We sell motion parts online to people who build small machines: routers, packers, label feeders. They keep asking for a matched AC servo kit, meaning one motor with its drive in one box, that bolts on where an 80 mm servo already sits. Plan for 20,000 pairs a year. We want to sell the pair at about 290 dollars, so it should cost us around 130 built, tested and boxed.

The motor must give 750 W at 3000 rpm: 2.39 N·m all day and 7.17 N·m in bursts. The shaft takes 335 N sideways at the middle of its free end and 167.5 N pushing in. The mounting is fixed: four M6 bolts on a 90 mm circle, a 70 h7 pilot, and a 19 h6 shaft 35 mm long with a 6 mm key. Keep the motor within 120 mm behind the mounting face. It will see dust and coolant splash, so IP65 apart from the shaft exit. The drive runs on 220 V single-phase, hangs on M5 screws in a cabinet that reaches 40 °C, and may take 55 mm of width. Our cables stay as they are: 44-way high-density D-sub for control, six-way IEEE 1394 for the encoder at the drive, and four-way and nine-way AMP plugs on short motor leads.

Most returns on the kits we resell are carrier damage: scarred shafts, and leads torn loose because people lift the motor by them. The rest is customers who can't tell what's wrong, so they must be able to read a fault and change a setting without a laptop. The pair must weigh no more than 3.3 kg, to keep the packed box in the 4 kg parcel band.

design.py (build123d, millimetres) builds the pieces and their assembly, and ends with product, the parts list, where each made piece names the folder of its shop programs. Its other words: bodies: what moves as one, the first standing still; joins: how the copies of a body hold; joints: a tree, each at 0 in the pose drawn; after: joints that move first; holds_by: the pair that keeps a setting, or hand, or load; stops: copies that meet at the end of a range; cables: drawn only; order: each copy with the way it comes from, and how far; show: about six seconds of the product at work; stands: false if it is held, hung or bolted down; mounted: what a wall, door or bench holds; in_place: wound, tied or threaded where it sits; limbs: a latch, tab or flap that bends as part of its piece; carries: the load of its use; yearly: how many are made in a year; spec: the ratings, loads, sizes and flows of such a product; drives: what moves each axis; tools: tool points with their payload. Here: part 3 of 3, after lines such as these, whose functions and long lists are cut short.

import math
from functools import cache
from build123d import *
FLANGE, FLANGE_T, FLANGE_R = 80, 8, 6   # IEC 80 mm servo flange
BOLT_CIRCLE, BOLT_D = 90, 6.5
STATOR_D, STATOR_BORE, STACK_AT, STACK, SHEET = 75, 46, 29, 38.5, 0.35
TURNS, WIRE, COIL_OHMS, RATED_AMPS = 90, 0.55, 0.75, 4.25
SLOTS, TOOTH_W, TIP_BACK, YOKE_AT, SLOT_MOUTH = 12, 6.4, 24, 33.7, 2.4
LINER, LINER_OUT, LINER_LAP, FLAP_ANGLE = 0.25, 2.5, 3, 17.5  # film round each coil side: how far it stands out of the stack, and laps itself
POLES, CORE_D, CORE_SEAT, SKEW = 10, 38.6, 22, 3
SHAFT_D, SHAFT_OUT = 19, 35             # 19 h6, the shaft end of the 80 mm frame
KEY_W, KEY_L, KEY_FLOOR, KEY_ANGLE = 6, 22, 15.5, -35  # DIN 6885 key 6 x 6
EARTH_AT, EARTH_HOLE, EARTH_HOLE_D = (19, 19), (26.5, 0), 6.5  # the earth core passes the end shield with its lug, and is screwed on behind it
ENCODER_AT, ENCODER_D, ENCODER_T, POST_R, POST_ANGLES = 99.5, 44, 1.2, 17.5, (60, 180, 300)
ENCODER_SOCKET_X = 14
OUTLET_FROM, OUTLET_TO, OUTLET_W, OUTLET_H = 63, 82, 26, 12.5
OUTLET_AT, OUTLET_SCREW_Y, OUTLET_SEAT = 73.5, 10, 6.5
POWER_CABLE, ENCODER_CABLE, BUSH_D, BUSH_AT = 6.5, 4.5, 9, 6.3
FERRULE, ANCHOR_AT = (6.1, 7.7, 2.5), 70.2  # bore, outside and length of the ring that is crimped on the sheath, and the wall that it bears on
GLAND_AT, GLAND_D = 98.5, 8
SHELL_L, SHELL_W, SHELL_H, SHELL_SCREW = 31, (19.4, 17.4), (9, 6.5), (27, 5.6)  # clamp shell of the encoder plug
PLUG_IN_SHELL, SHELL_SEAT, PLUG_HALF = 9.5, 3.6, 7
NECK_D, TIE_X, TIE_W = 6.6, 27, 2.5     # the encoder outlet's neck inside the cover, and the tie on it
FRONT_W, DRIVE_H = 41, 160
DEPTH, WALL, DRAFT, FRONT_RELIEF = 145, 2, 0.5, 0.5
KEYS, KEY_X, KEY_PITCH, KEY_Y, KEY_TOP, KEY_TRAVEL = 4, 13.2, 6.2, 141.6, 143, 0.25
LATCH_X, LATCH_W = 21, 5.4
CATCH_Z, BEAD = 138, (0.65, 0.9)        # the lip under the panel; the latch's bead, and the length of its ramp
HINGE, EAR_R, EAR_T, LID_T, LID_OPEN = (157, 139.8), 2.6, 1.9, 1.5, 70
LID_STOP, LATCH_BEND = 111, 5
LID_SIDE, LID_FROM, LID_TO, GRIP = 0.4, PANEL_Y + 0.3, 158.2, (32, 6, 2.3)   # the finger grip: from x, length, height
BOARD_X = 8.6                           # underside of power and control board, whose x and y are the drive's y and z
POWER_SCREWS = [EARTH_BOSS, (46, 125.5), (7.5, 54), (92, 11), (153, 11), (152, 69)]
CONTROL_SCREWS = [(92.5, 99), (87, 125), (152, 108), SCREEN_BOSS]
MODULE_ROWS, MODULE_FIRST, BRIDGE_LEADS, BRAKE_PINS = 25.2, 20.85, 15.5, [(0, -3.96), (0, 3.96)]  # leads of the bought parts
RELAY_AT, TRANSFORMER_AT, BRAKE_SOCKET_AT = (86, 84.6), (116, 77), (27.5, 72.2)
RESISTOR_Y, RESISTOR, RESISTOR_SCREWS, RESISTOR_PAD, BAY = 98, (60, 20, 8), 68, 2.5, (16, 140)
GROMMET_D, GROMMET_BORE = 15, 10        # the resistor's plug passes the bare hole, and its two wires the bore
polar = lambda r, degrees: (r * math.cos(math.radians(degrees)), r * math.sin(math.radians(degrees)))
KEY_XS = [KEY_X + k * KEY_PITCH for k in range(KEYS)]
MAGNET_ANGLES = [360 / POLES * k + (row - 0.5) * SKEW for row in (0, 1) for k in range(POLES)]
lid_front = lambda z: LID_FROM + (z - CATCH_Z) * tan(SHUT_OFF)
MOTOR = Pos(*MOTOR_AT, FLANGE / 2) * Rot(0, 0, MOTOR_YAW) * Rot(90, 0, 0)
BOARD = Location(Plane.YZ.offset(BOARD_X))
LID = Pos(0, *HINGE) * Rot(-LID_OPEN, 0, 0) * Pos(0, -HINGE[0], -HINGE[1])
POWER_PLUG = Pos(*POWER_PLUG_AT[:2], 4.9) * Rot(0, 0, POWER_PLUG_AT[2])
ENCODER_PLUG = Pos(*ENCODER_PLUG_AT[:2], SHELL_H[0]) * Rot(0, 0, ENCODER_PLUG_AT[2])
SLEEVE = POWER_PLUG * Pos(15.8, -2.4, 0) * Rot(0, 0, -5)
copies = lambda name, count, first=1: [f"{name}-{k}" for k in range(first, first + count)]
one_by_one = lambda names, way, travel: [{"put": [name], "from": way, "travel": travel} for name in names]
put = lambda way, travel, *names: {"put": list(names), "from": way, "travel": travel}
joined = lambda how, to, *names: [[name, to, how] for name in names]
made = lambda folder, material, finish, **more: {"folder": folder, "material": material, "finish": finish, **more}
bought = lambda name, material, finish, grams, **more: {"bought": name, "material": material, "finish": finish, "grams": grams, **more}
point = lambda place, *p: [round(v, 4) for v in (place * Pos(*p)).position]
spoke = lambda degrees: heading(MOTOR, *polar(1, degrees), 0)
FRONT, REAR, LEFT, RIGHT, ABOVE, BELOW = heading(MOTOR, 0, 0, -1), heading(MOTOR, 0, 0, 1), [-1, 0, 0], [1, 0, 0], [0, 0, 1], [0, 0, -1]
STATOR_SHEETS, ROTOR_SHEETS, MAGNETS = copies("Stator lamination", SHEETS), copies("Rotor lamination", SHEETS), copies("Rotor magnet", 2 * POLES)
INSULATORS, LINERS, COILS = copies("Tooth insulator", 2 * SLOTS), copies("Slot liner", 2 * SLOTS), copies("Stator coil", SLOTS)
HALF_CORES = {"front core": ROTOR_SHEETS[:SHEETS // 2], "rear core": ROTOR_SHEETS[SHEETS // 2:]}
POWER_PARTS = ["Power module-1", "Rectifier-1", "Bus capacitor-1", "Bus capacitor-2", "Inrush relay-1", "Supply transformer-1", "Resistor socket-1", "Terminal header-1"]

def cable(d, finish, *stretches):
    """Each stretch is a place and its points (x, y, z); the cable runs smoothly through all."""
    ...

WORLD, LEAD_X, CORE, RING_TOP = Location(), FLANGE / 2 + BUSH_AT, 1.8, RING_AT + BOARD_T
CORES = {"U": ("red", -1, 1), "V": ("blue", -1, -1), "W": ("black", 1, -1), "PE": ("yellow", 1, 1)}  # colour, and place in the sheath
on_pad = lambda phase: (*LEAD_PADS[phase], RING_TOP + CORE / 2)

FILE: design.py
CORE_ENDS = {"U": [(34.4, 1, 75.4), (32.5, 1, 77.3), (31, 2.4, 79.4), (29.4, 5.4, 79.4), on_pad("U")],
             "V": [(34.4, -1, 75.4), (32.5, -1, 77.3), (30.6, -1, 79.4), (27, -2.4, 79.2), *[(*polar(25.8, a), 79.1) for a in (-15, -27, -38)], on_pad("V")],
             "W": [(34.8, -2.7, 76.9), (33, -3.3, 78.3), (31.2, -5.2, 79.4), on_pad("W")],
             "PE": [(34.8, 2.7, 76.9), (33.2, 3.3, 78.6), (31.4, 2.7, 81.3), (27.8, 0.8, 82.3), (*EARTH_HOLE, 85.5), (26.7, 1.2, 89), (27.6, 5.5, 90.5), (27, 10.6, 90.5), (25.4, 12.6, 90.5)]}

product = {
    "name": "AC servo kit, 80 mm 750 W motor with single-phase drive",
    "yearly": 20000,
    "pieces": {
        "Motor housing": made("motor_housing", "aluminium A380", "#d9dbdd paint"),
        "End shield": made("end_shield", "aluminium A380", "#d9dbdd paint"),
        "Encoder cover": made("encoder_cover", "PA6-GF30", "#1c1b1b plastic"),
        "Stator lamination": made("stator_lamination", "electrical steel M270-35A", "steel"),
        "Tooth insulator": made("tooth_insulator", "PA6-GF30 V0", "#ece6d2 plastic"),
        "Stator pin": {"bought": "ISO2338 2x5"},
        "Slot liner": bought(f"polyester slot insulation DMD {LINER}, class F", "PET", "#f1ead2 plastic", 0.35, flexible=True),  # bought by the roll; the winding machine cuts and folds it
        "Stator coil": bought(f"enamelled copper wire {WIRE}, class H, {TURNS} turns", "copper", "copper", 22),  # the wire is bought, and wound here
        "Phase ring": made("phase_ring", "FR4", "green plastic"),
        "Shaft": made("shaft", "steel C45", "steel"),
        "Key": bought("DIN 6885 key 6 x 6 x 22, one end round", "steel C45", "steel", 6),
        "Shaft protector": made("shaft_protector", "LDPE", "clear", flexible=True),  # for transport; it is pulled off before use
        "Rotor lamination": made("rotor_lamination", "electrical steel M270-35A", "steel"),
        "Balancing ring": made("balancing_ring", "brass C260", "brass"),
        "Rotor magnet": bought("NdFeB arc magnet N48SH", "neodymium", "nickel", 4.1),
        "Magnet wrap": bought("resin-impregnated glass banding tape", "glass fibre", "#c9b36a plastic", 4),
        "Front bearing inner ring": {"bought": "BEARING 6204"},
        "Front bearing outer ring": {"bought": "BEARING 6204"},  # both bearings are sealed, greased for life, and of play C3
        "Rear bearing inner ring": {"bought": "BEARING 6202"},
        "Rear bearing outer ring": {"bought": "BEARING 6202"},
        "Bore retaining ring": bought("DIN 472 circlip 47 x 1.75", "spring steel", "blackened steel", 7, flexible=True),
        "Shaft retaining ring": bought("DIN 471 circlip 20 x 1.2", "spring steel", "blackened steel", 1.3, flexible=True),
        "Wave spring": bought("wave spring for a 35 mm bearing, 3 high when free", "spring steel", "blackened steel", 0.8, flexible=True),
        "Lip seal": bought("DIN 3760 rotary shaft seal 20 x 47 x 6", "rubber NBR", "black rubber", 9),
        "Shield O-ring": {"bought": "ORING 73x1.5"},
        "Cover O-ring": {"bought": "ORING 66x1.5"},
        "Outlet O-ring": {"bought": "ORING 12x1"},
        "Body screw": {"bought": "ISO4762 M4x12", "finish": "zinc steel"},
        "Cover screw": {"bought": "ISO4762 M3x16", "finish": "zinc steel"},
        "Outlet screw": {"bought": "ISO4762 M3x10", "finish": "zinc steel"},
        "Encoder hub": made("encoder_hub", "brass C360", "brass"),
        "Encoder magnet": bought("NdFeB disc 6 x 3, N35SH, magnetised across its diameter", "neodymium", "nickel", 0.6),
        "Encoder carrier": made("encoder_carrier", "PBT-GF30", "#2a2a2a plastic"),
        "Encoder board": made("encoder_board", "FR4", "green plastic"),
        "Carrier screw": {"bought": "ISO7045 M3x8"},
        "Encoder board screw": {"bought": "TAPPING 2.2x6.5"},
        "Encoder board socket": bought("JST GH socket SM04B-GHS-TB, 1 A", "PA6", "#efe8d5 plastic", 0.2),
        "Encoder board plug": bought("JST GH plug GHR-04V-S, 1 A", "PA6", "#efe8d5 plastic", 0.1),
        "Encoder outlet": made("encoder_outlet", "rubber NBR", "black rubber"),
        "Cable tie": bought("cable tie 2.5 wide, heat-stabilised", "PA6", "black plastic", 0.1, flexible=True),
        "Power outlet": made("power_outlet", "PA6-GF30", "#1c1b1b plastic"),
        "Power bush": made("power_bush", "rubber NBR", "black rubber"),
        "Lead ferrule": bought("crimp ferrule for a 6.5 mm cable", "brass", "tin", 0.4),
        "Earth lug": bought("crimp ring terminal M3 with locking teeth, 0.75 mm2", "copper", "tin", 0.4),
        "Earth lug screw": {"bought": "ISO7045 M3x6"},
        "Power plug": bought("AMP 172167-1 plug, 4 ways, 600 V 9 A", "PA6", "#efeee6 plastic", 3),
        "Shrink sleeve": bought("heat-shrink tube 8/4", "rubber", "black rubber", 0.3),
        "Encoder plug": bought("AMP 172169-1 plug, 9 ways", "PA6", "#efeee6 plastic", 4),
        "Plug shell": made("plug_shell", "PA6-GF30", "#1c1b1b plastic"),
        "Plug shell screw": {"bought": "ISO7045 M2x10", "finish": "nickel"},
        "Plug shell nut": {"bought": "ISO4032 M2", "finish": "nickel"},
        "Heat sink": made("heat_sink", "aluminium A380", "aluminium"),
        "Shell": made("shell", "PC-ABS V0", "#202022 plastic"),
        "Display cover": made("display_cover", "PC", "#2b2a2c plastic"),
        "Hinge ring": {"bought": "ORING 3x1"},
        "Blue strip": made("blue_strip", "PC", "#2f80d4 plastic"),
        "Warning label": bought("printed label 13 x 46: 310 V, wait 10 minutes and until the lamp is out before touching terminals or braking resistor", "PET", "#f2c61f plastic", 0.15),
        "Insulating sheet": made("insulating_sheet", "PC V0", "#303030 plastic"),
        "Power board": made("power_board", "FR4", "green plastic"),
        "Control board": made("control_board", "FR4", "green plastic"),
        "Display board": made("display_board", "FR4", "green plastic"),
        "Power module": bought("IGBT power module STGIPS20K60, 600 V 18 A, 40 A peak", "epoxy", "black plastic", 13),
        "Rectifier": bought("bridge rectifier GBU15K, 800 V 15 A", "epoxy", "black plastic", 4),
        "Bus capacitor": bought("snap-in electrolytic capacitor 560 uF 400 V, 35 x 30, 105 C", "aluminium", "#1b1b24 plastic", 42),
        "Inrush relay": bought("relay G5Q-1A, 12 V coil, 250 V 10 A", "PBT-GF30", "black plastic", 6.5),
        "Supply transformer": bought("flyback transformer EE16, 8 W, 108 : 18 : 6 turns", "ferrite", "#d9b52c plastic", 7),
        "Resistor socket": bought("JST VH header B2P3-VH, two pins at 7.92, 10 A", "PA6", "#efe8d5 plastic", 0.6),
        "Resistor plug": bought("JST VH plug VHR-3N, 10 A", "PA6", "#efe8d5 plastic", 0.8),
        "Braking resistor": bought("aluminium-clad braking resistor 50 ohm 50 W with thermal fuse", "aluminium", "aluminium", 28),
        "Grommet": bought(f"rubber grommet for a {GROMMET_D} mm hole, bore {GROMMET_BORE}", "rubber", "black rubber", 0.9),
        "Flat cable socket": bought("flat-cable socket, 20 ways at 1 mm", "PA6", "#efe8d5 plastic", 0.6),
        "Flat cable": bought("flat flexible cable, 20 ways at 1 mm", "PET", "white plastic", 0.3, flexible=True),
        "Display header": bought("right-angle pin header, 6 ways at 2 mm", "PA6", "black plastic", 0.3),
        "Terminal header": bought("terminal header, 11 ways at 5.08, 320 V 16 A", "PA6", "#1d1f1d plastic", 6),
        "Terminal plug": bought("spring-clamp terminal plug, 11 ways at 5.08, 320 V 16 A", "PA6", "#1d1f1d plastic", 18),
        "Link": made("link", "copper", "tin"),
        "Link sleeve": bought("clear heat-shrink tube 3.2/1.6, 600 V", "PVC", "clear", 0.05, flexible=True),
        "CN1 shell": bought("D-sub HD socket, 44 ways, right angle, with jack posts", "steel", "nickel", 7),
        "CN1 insert": bought("D-sub HD socket, 44 ways, right angle, with jack posts", "PBT-GF30", "#34363b plastic", 11),
        "CN2 shell": bought("IEEE 1394 socket, 6 ways, upright", "brass", "nickel", 2),
        "CN2 insert": bought("IEEE 1394 socket, 6 ways, upright", "PBT-GF30", "black plastic", 0.8),
        "Charge lamp": bought("low-current red 3 mm LED in a right-angle holder, 2 V, 7 mA at most", "PA6", "#2a0c0c plastic", 0.3),
        "Display": bought("LED display, five digits, red", "PC", "#141212 plastic", 1.2),
        "Display segments": bought("LED display, five digits, red", "epoxy", "#b9aca4 plastic", 0.9),
        "Key switch": bought("tactile switch 4.5 x 4.5, 9 high, 12 V 50 mA", "PA6", "black plastic", 0.1),
        "Key stem": bought("tactile switch 4.5 x 4.5, 9 high, 12 V 50 mA", "PA6", "#151515 plastic", 0.1),
        "Board screw": {"bought": "ISO7045 M3x8"},
        "Module screw": {"bought": "ISO7045 M3x10"},
        "Rectifier screw": {"bought": "ISO7045 M3x8"},
        "Resistor screw": {"bought": "ISO7045 M3x6"},
        "Earth washer": bought("DIN 6798 A serrated lock washer M4", "spring steel", "nickel", 0.15),
        "Earth screw": {"bought": "ISO7045 M4x8", "finish": "nickel"},  # its length leaves room for the installer's lug
    },
    "bodies": {
        "frame": ["Motor housing-1", "Heat sink-1"],
        "rotor": ["Shaft-1", "Key-1", "Shaft protector-1", *ROTOR_SHEETS, *copies("Balancing ring", 2), *MAGNETS, "Magnet wrap-1", "Front bearing inner ring-1", "Rear bearing inner ring-1",
                  "Shaft retaining ring-1", "Encoder hub-1", "Encoder magnet-1"],
        "cover": ["Display cover-1"],
        **{f"key {k}": [f"Key stem-{k}"] for k in range(1, KEYS + 1)},
    },
    "joins": [
        *joined("press", "Motor housing-1", *STATOR_SHEETS, "Stator pin-1", "Front bearing outer ring-1", "Lip seal-1"),  # the sheets are shrunk in as one stack
        *joined("glue", STATOR_SHEETS[0], *INSULATORS[:SLOTS]), *joined("glue", STATOR_SHEETS[-1], *INSULATORS[SLOTS:]),  # the wound stator is dipped in varnish with its phase ring, and baked
        *[[liner, coil, "glue"] for liner, coil in zip(LINERS, 2 * COILS)],  # the varnish bonds each to its coil, and to the stack
        *[[coil, cap, "linked"] for coil, cap in zip(COILS, INSULATORS)],  # each is wound round both caps
        *joined("solder", "Phase ring-1", *COILS),
        *joined("press", "Shaft-1", "Key-1", "Shaft protector-1", *ROTOR_SHEETS, "Front bearing inner ring-1", "Rear bearing inner ring-1"),
        *joined("glue", "Shaft-1", *copies("Balancing ring", 2), "Encoder hub-1"),
        *joined("glue", "Balancing ring-1", *MAGNETS[:POLES]), *joined("glue", "Balancing ring-2", *MAGNETS[POLES:]),  # bonded chiefly to the core, and end on to the rings
        ["Magnet wrap-1", MAGNETS[0], "glue"],  # cured on all twenty
        # Anaerobic compound locks the motor's screws, and seals the outlet's two holes, which go through the wall.
        *joined("glue", "Motor housing-1", *copies("Outlet screw", 2), *copies("Body screw", 4), *copies("Cover screw", 4)), *joined("glue", "End shield-1", *copies("Carrier screw", 2)),
        ["Bore retaining ring-1", "Motor housing-1", "snap"], ["Shaft retaining ring-1", "Shaft-1", "snap"],
        ["Encoder magnet-1", "Encoder hub-1", "glue"], ["Encoder board socket-1", "Encoder board-1", "solder"],
        ["Encoder board plug-1", "Encoder board socket-1", "press"],  # plugs and the flat cable are held by spring contacts
        ["Encoder outlet-1", "Encoder cover-1", "snap"], ["Cable tie-1", "Encoder outlet-1", "clamp"],
        ["Power bush-1", "Power outlet-1", "press"],
        *joined("solder", "Power board-1", *POWER_PARTS, "Flat cable socket-1", "Charge lamp-1"),
        *joined("solder", "Control board-1", "CN1 insert-1", "CN2 shell-1", "Display header-1", "Flat cable socket-2"),
        *joined("solder", "Display board-1", "Display header-1", "Display-1", *copies("Key switch", KEYS)),
        *joined("press", "Flat cable-1", *copies("Flat cable socket", 2)),
        ["Resistor plug-1", "Resistor socket-1", "press"], ["Grommet-1", "Heat sink-1", "snap"], ["Insulating sheet-1", "Heat sink-1", "glue"],
        ["Shell-1", "Heat sink-1", "snap"], ["Display cover-1", "Shell-1", "snap"], ["Blue strip-1", "Shell-1", "glue"], ["Warning label-1", "Blue strip-1", "glue"], ["Terminal plug-1", "Terminal header-1", "press"], ["Link-1", "Terminal plug-1", "clamp"],
    ],
    "joints": [
        {"name": "shaft", "type": "hinge", "on": "frame", "moves": "rotor", "at": point(MOTOR, 0, 0, 0), "axis": FRONT},
        {"name": "cover", "type": "hinge", "on": "frame", "moves": "cover", "at": [FRONT_W / 2, *HINGE], "axis": LEFT, "range": [-LID_OPEN, LID_STOP - LID_OPEN],
         "holds_by": ["Hinge ring-1", "Display cover-1"], "after": {"latch": LATCH_BEND}},  # the shell itself cams the latch aside
        *[{"name": f"key {k}", "type": "slide", "on": "frame", "moves": f"key {k}", "at": [x, KEY_Y, KEY_TOP], "axis": [0, 0, -1], "range": [0, KEY_TRAVEL]} for k, x in enumerate(KEY_XS, 1)],
    ],
    "stops": [
        *[{"joint": "cover", "at": at, "between": ["Display cover-1", "Shell-1"]} for at in (-LID_OPEN, LID_STOP - LID_OPEN)],
        *[{"joint": f"key {k}", "at": at, "between": [f"Key stem-{k}", f"Key switch-{k}"]} for k in range(1, KEYS + 1) for at in (0, KEY_TRAVEL)],
    ],
    "limbs": [{"name": "latch", "of": "Display cover-1", "box": [[LATCH_X - LATCH_W, LID_FROM - 1, CATCH_Z - 3], [LATCH_X + LATCH_W, LID_FROM + 2, DEPTH - LID_T - 0.2]],
               "at": point(LID, LATCH_X, lid_front(DEPTH - LID_T) + 0.5, DEPTH - LID_T - 0.2), "axis": RIGHT, "range": [0, LATCH_BEND]}],
    "drives": [{"joint": "shaft", "by": ["Stator coil-1", "Rotor magnet-1"], "rated": 2.39, "peak": 7.17, "speed": 18000, "brake": False}],
    "tools": [{"on": "Shaft-1", "at": point(MOTOR, 0, 0, -SHAFT_OUT / 2), "payload_kg": 34}],
    "carries": [{"on": ["Shaft-1"], "newtons": 335}, {"on": ["Shaft-1"], "newtons": 167.5, "way": REAR}],

    # Rails. Mains, 220 V 7 A on L1 and L2, passes a 10 A fuse in each line, the inrush resistor with its relay, and the rectifier to the bus: 310 V, 2.7 A, 1120 uF, on P and N.
    #   The charge lamp's resistors bleed the bus to 60 V in about 4 minutes.
    #   From the bus a flyback supply makes 15 V 0.2 A for the gate drivers and, isolated, 5 V 0.8 A; the flat cable takes 5 V to the control board, which makes 3.3 V 0.2 A.
    # Motor: the power module (18 A, 40 A peak) feeds U, V and W of the terminal strip with 4.25 A, 13.9 A peak; the four-core lead (0.75 mm2) ends on the phase ring,
    #   its yellow core on the earth lug. The machine's own extension cables join strip and CN2 to the two plugs.
    # Encoder: 5 V 0.1 A and an RS-485 pair from CN2, behind a resettable fuse, through the thin screened lead to the encoder board.
    # Braking resistor: 50 ohm, 7.6 A peak, switched by the brake IGBT through the link P-D and two wires. The motor has no holding brake and the drive no fan.
    # Sensors: two phase shunts, the bus divider and a thermistor on the power board, through isolators and the flat cable. A third shunt trips the module at 25 to 29 A.
    # Stop: the machine's stop button opens its mains contactor and the enable input on CN1, on which the controller blocks the power module.
    #   A vertical axis has the machine's own spring-applied brake; an output on CN1 releases it only while the motor is powered.
    "cables": [
        cable(POWER_CABLE, "black rubber", (MOTOR, (LEAD_X, 0, ANCHOR_AT + FERRULE[2] + 0.3), (LEAD_X, 0, OUTLET_FROM - 2)),
              (WORLD, (163.5, 71, 29), (170, 96.5, 19.5), (172, 119.5, 12.5), (166, 141.5, 7.5), (150.5, 162, 5.2), (136, 176.5, 4.9)), (SLEEVE, (21, 0, 0), (17, 0, 0), (4.8, 0, 0))),
        *[cable(CORE, f"{colour} plastic", (SLEEVE, (4.5, u * 0.95, v * 0.95), (-1, u * 0.95, v * 0.95)), (POWER_PLUG, (1.5, u * 2.1, v * 2.1), (-4.5, u * 2.1, v * 2.1)))
          for colour, u, v in CORES.values()],
        *[cable(CORE, f"{colour} plastic", (MOTOR, (LEAD_X + u, v, ANCHOR_AT + FERRULE[2]), (LEAD_X - 1.4 + 0.7 * u, v, OUTLET_AT + 1.6 + 0.7 * u), (FLANGE / 2 + 0.5, v, OUTLET_AT + 2.1 + u),
                                            (STATOR_D / 2, v * (1.4 + 0.4 * u), OUTLET_AT + 2.1 + 0.8 * u), *CORE_ENDS[name])) for name, (colour, u, v) in CORES.items()],
        cable(ENCODER_CABLE, "black rubber", (MOTOR, (TIE_X - 0.5, 0, GLAND_AT), (38, 0, GLAND_AT), (44, 0, GLAND_AT), (47.5, 0, GLAND_AT)),
              (WORLD, (168, 5, 39), (174, 15, 36), (182, 39, 30), (186.5, 65.5, 24), (185.5, 95, 18), (177.5, 129.5, 12), (162.5, 163.5, 8.5), (149.5, 184, 8.8)),
              (ENCODER_PLUG, (SHELL_L + 2, 0, 0), (SHELL_L - 3, 0, 0), (21, 0, 0))),
        # a turn of slack inside the cover lets it be lifted off while the plug is in
        *[cable(0.8, f"{colour} plastic", (MOTOR, (TIE_X - 0.5, 0, GLAND_AT + 0.9 * y), (26, 0.1, GLAND_AT + 0.9 * y), (23.5, 3.4, GLAND_AT + 0.9 * y),
                                           *[(*polar(26, a), GLAND_AT + a / 70 + 0.9 * y) for a in range(30, 331, 30)], (24.4 + 0.8 * y, -4.5 + 0.5 * y, 103.1 + 0.6 * y),
                                           *[(ENCODER_SOCKET_X + x, 1.25 * y, ENCODER_AT + ENCODER_T + 2.1) for x in (6, 4.8)]))
          for colour, y in (("white", -1.5), ("blue", -0.5), ("black", 0.5), ("red", 1.5))],  # ways 1 to 4 of the socket: B, A, 0 V and 5 V
        *[cable(0.8, f"{colour} plastic", (ENCODER_PLUG, (21, 0.6 * u, 0.6 * v), (PLUG_IN_SHELL + 1, 4.2 * u, 4.2 * v), (PLUG_IN_SHELL - 4.5, 4.2 * u, 4.2 * v)))
          for colour, u, v in (("red", -1, 0), ("black", 1, 0), ("blue", 0, -1), ("white", 0, 1), ("grey", 0, 0))],  # grey is the screen's drain wire
        *[cable(CORE, "white rubber", (BOARD * Pos(*BRAKE_SOCKET_AT, -BOARD_X), *[(0, BRAKE_PINS[0][1] * s, z) for z in (25.9, 29, 33.2)], (6, -5 * s, 39), (17, -7 * s, 41), (29, -7 * s, 38),
                                       (RESISTOR_Y - RESISTOR[0] / 2 - BRAKE_SOCKET_AT[0], -5.5 * s, 36.5))) for s in (-1, 1)],
    ],
    "order": [
        # the drive
        {"put": ["Heat sink-1"]},
        put(LEFT, 30, "Insulating sheet-1"),
        {"group": "power stage", "steps": [{"put": ["Power board-1"]}, put(RIGHT, 35, *POWER_PARTS), put(LEFT, 10, "Flat cable socket-1", "Charge lamp-1")]},
        put(LEFT, 50, "@power stage"),
        put(LEFT, 25, *copies("Board screw", len(POWER_SCREWS)), *copies("Module screw", 2), "Rectifier screw-1"),  # module and rectifier lie on heat-sink paste
        put(RIGHT, 20, "Braking resistor-1"), put(RIGHT, 25, *copies("Resistor screw", 2)),
        put(RIGHT, 35, "Resistor plug-1"), put(RIGHT, 20, "Grommet-1"),  # the resistor comes with plug and grommet on its leads, and is changed from outside
        {"group": "panel", "steps": [{"put": ["Display board-1"]}, put(ABOVE, 15, "Display-1", "Display segments-1"), put(ABOVE, 15, *copies("Key switch", KEYS), *copies("Key stem", KEYS))]},
        {"group": "controller", "steps": [{"put": ["Control board-1"]}, put(RIGHT, 20, "CN1 shell-1", "CN1 insert-1"), put(RIGHT, 20, "CN2 shell-1", "CN2 insert-1"), put(RIGHT, 10, "Display header-1"),
                                          put(LEFT, 10, "Flat cable socket-2"), put(ABOVE, 20, "@panel")]},
        put(LEFT, 50, "@controller"),
        put(LEFT, 20, *copies("Board screw", len(CONTROL_SCREWS), len(POWER_SCREWS) + 1)), put(ABOVE, 20, f"Board screw-{len(POWER_SCREWS + CONTROL_SCREWS) + 1}"),
        {"put": ["Flat cable-1"], "in_place": "threaded"},
        put(ABOVE, 155, "Shell-1"), put(LEFT, 5, "Hinge ring-1"), put(RIGHT, 5, "Hinge ring-2"), put(ABOVE, 10, "Blue strip-1", "Display cover-1"), put(ABOVE, 10, "Warning label-1"), put(ABOVE, 25, "Terminal plug-1"),
        {"group": "link", "steps": [{"put": ["Link-1"]}, {"put": ["Link sleeve-1"], "in_place": "threaded"}]}, put(ABOVE, 15, "@link"),
        put(ABOVE, 15, *copies("Earth washer", 2)), put(ABOVE, 15, *copies("Earth screw", 2)),
        # the motor
        {"group": "stack", "steps": [{"put": STATOR_SHEETS[:1]}, *one_by_one(STATOR_SHEETS[1:], REAR, 2)]},  # each stack is locked together in its die
        *[{"group": name, "steps": [{"put": sheets[:1]}, *one_by_one(sheets[1:], way, 2)]} for (name, sheets), way in zip(HALF_CORES.items(), (FRONT, REAR))],
        {"group": "stator", "steps": [{"put": ["@stack"]}, put(FRONT, 5, *INSULATORS[:SLOTS]), put(REAR, 5, *INSULATORS[SLOTS:]), put(REAR, 55, *LINERS[:SLOTS]), put(REAR, 55, *LINERS[SLOTS:]),
                                      {"put": COILS, "in_place": "wound"}, put(REAR, 10, "Phase ring-1")]},  # wound while it lies open; the liners' flaps are folded over as it is closed
        {"group": "rotor", "steps": [{"put": ["Shaft-1"]}, *one_by_one(["Balancing ring-1", "@front core", "@rear core", "Balancing ring-2"], REAR, 70),
                                     *[put(spoke(KEY_ANGLE + a), 10, name) for a, name in zip(MAGNET_ANGLES, MAGNETS)], {"put": ["Magnet wrap-1"], "in_place": "wound"},
                                     put(REAR, 25, "Rear bearing inner ring-1", "Rear bearing outer ring-1")]},
        {"group": "shield", "steps": [{"put": ["End shield-1"]}, put(FRONT, 15, "Shield O-ring-1", "Wave spring-1"), put(REAR, 10, "Cover O-ring-1")]},  # grease holds the spring
        {"group": "encoder", "steps": [{"put": ["Encoder board-1"]}, put(REAR, 10, "Encoder board socket-1")]},
        {"group": "cap", "steps": [{"put": ["Encoder cover-1"]}, put(spoke(0), 15, "Encoder outlet-1"), {"put": ["Cable tie-1"], "in_place": "tied"}]},
        {"group": "outlet", "steps": [{"put": ["Power outlet-1"]}, put(FRONT, 10, "Power bush-1"), put(spoke(180), 15, "Lead ferrule-1", "Outlet O-ring-1")]},
        {"group": "motor", "steps": [
            {"put": ["Motor housing-1"]}, put(spoke(0), 10, "Stator pin-1"), put(REAR, 65, "@stator"),  # the bare housing is heated; the bearing goes in when it has cooled
            put(spoke(0), 10, "@outlet"), put(spoke(0), 15, *copies("Outlet screw", 2)),  # the three cores are soldered while the bore is empty
            put(FRONT, 25, "Front bearing inner ring-1", "Front bearing outer ring-1"), put(FRONT, 10, "Bore retaining ring-1"),
            put(REAR, 125, "@rotor"), put(FRONT, 45, "Shaft retaining ring-1"), put(FRONT, 45, "Lip seal-1"),
            put(REAR, 25, "@shield"), put(REAR, 20, *copies("Body screw", 4)), put(REAR, 10, "Earth lug-1"), put(REAR, 15, "Earth lug screw-1"),  # the earth core is drawn through as the shield goes on
            put(REAR, 10, "Encoder hub-1"), put(REAR, 5, "Encoder magnet-1"), put(REAR, 15, "Encoder carrier-1"), put(REAR, 15, *copies("Carrier screw", 2)),
            put(REAR, 10, "@encoder"), put(REAR, 10, *copies("Encoder board screw", 3)), put(spoke(0), 10, "Encoder board plug-1"), put(REAR, 25, "@cap"), put(REAR, 30, *copies("Cover screw", 4)),
            put(spoke(KEY_ANGLE), 10, "Key-1"), put(FRONT, 40, "Shaft protector-1")]},
        put(ABOVE, 100, "@motor"),
        # the ends of the leads
        put(ABOVE, 20, "Shrink sleeve-1", "Power plug-1"),
        {"group": "encoder plug", "steps": [{"put": ["Plug shell-2"]}, put(ABOVE, 20, "Encoder plug-1"), put(ABOVE, 20, "Plug shell-1"), put(ABOVE, 10, "Plug shell nut-1"), put(BELOW, 10, "Plug shell nut-2"),
                                            put(ABOVE, 15, "Plug shell screw-1"), put(BELOW, 15, "Plug shell screw-2")]},
        put(ABOVE, 25, "@encoder plug"),
    ],
    "show": [
        {"light": True, "seconds": 0.3}, {"move": {"key 1": KEY_TRAVEL}, "seconds": 0.2}, {"move": {"key 1": 0, "key 4": KEY_TRAVEL}, "seconds": 0.2}, {"move": {"key 4": 0}, "seconds": 0.2},
        {"move": {"shaft": 90}, "seconds": 0.6}, {"move": {"shaft": -90}, "seconds": 0.8}, {"move": {"cover": 15 - LID_OPEN, "latch": LATCH_BEND}, "seconds": 0.5},
        {"move": {"cover": -LID_OPEN}, "seconds": 0.2}, {"move": {"latch": 0}, "seconds": 0.1}, {"move": {"shaft": 1080}, "seconds": 2.4, "steady": True},
        {"move": {"latch": LATCH_BEND}, "seconds": 0.1}, {"move": {"cover": 15 - LID_OPEN}, "seconds": 0.2}, {"move": {"cover": 0, "latch": 0}, "seconds": 0.5},
    ],
    "stands": False,
    "mounted": ["Motor housing-1", "Heat sink-1"],
    "spec": {"grams": 2950, "volts": 220, "watts": 750, "mates": [["Motor housing-1", f"PCD {BOLT_CIRCLE}"]],
             "loads": [{"on": "Shaft-1", "newtons": 335, "way": [0, 0, -1], "at": point(MOTOR, 0, 0, -SHAFT_OUT / 2)}, {"joint": "shaft", "newton_metres": 7.17}]},
}
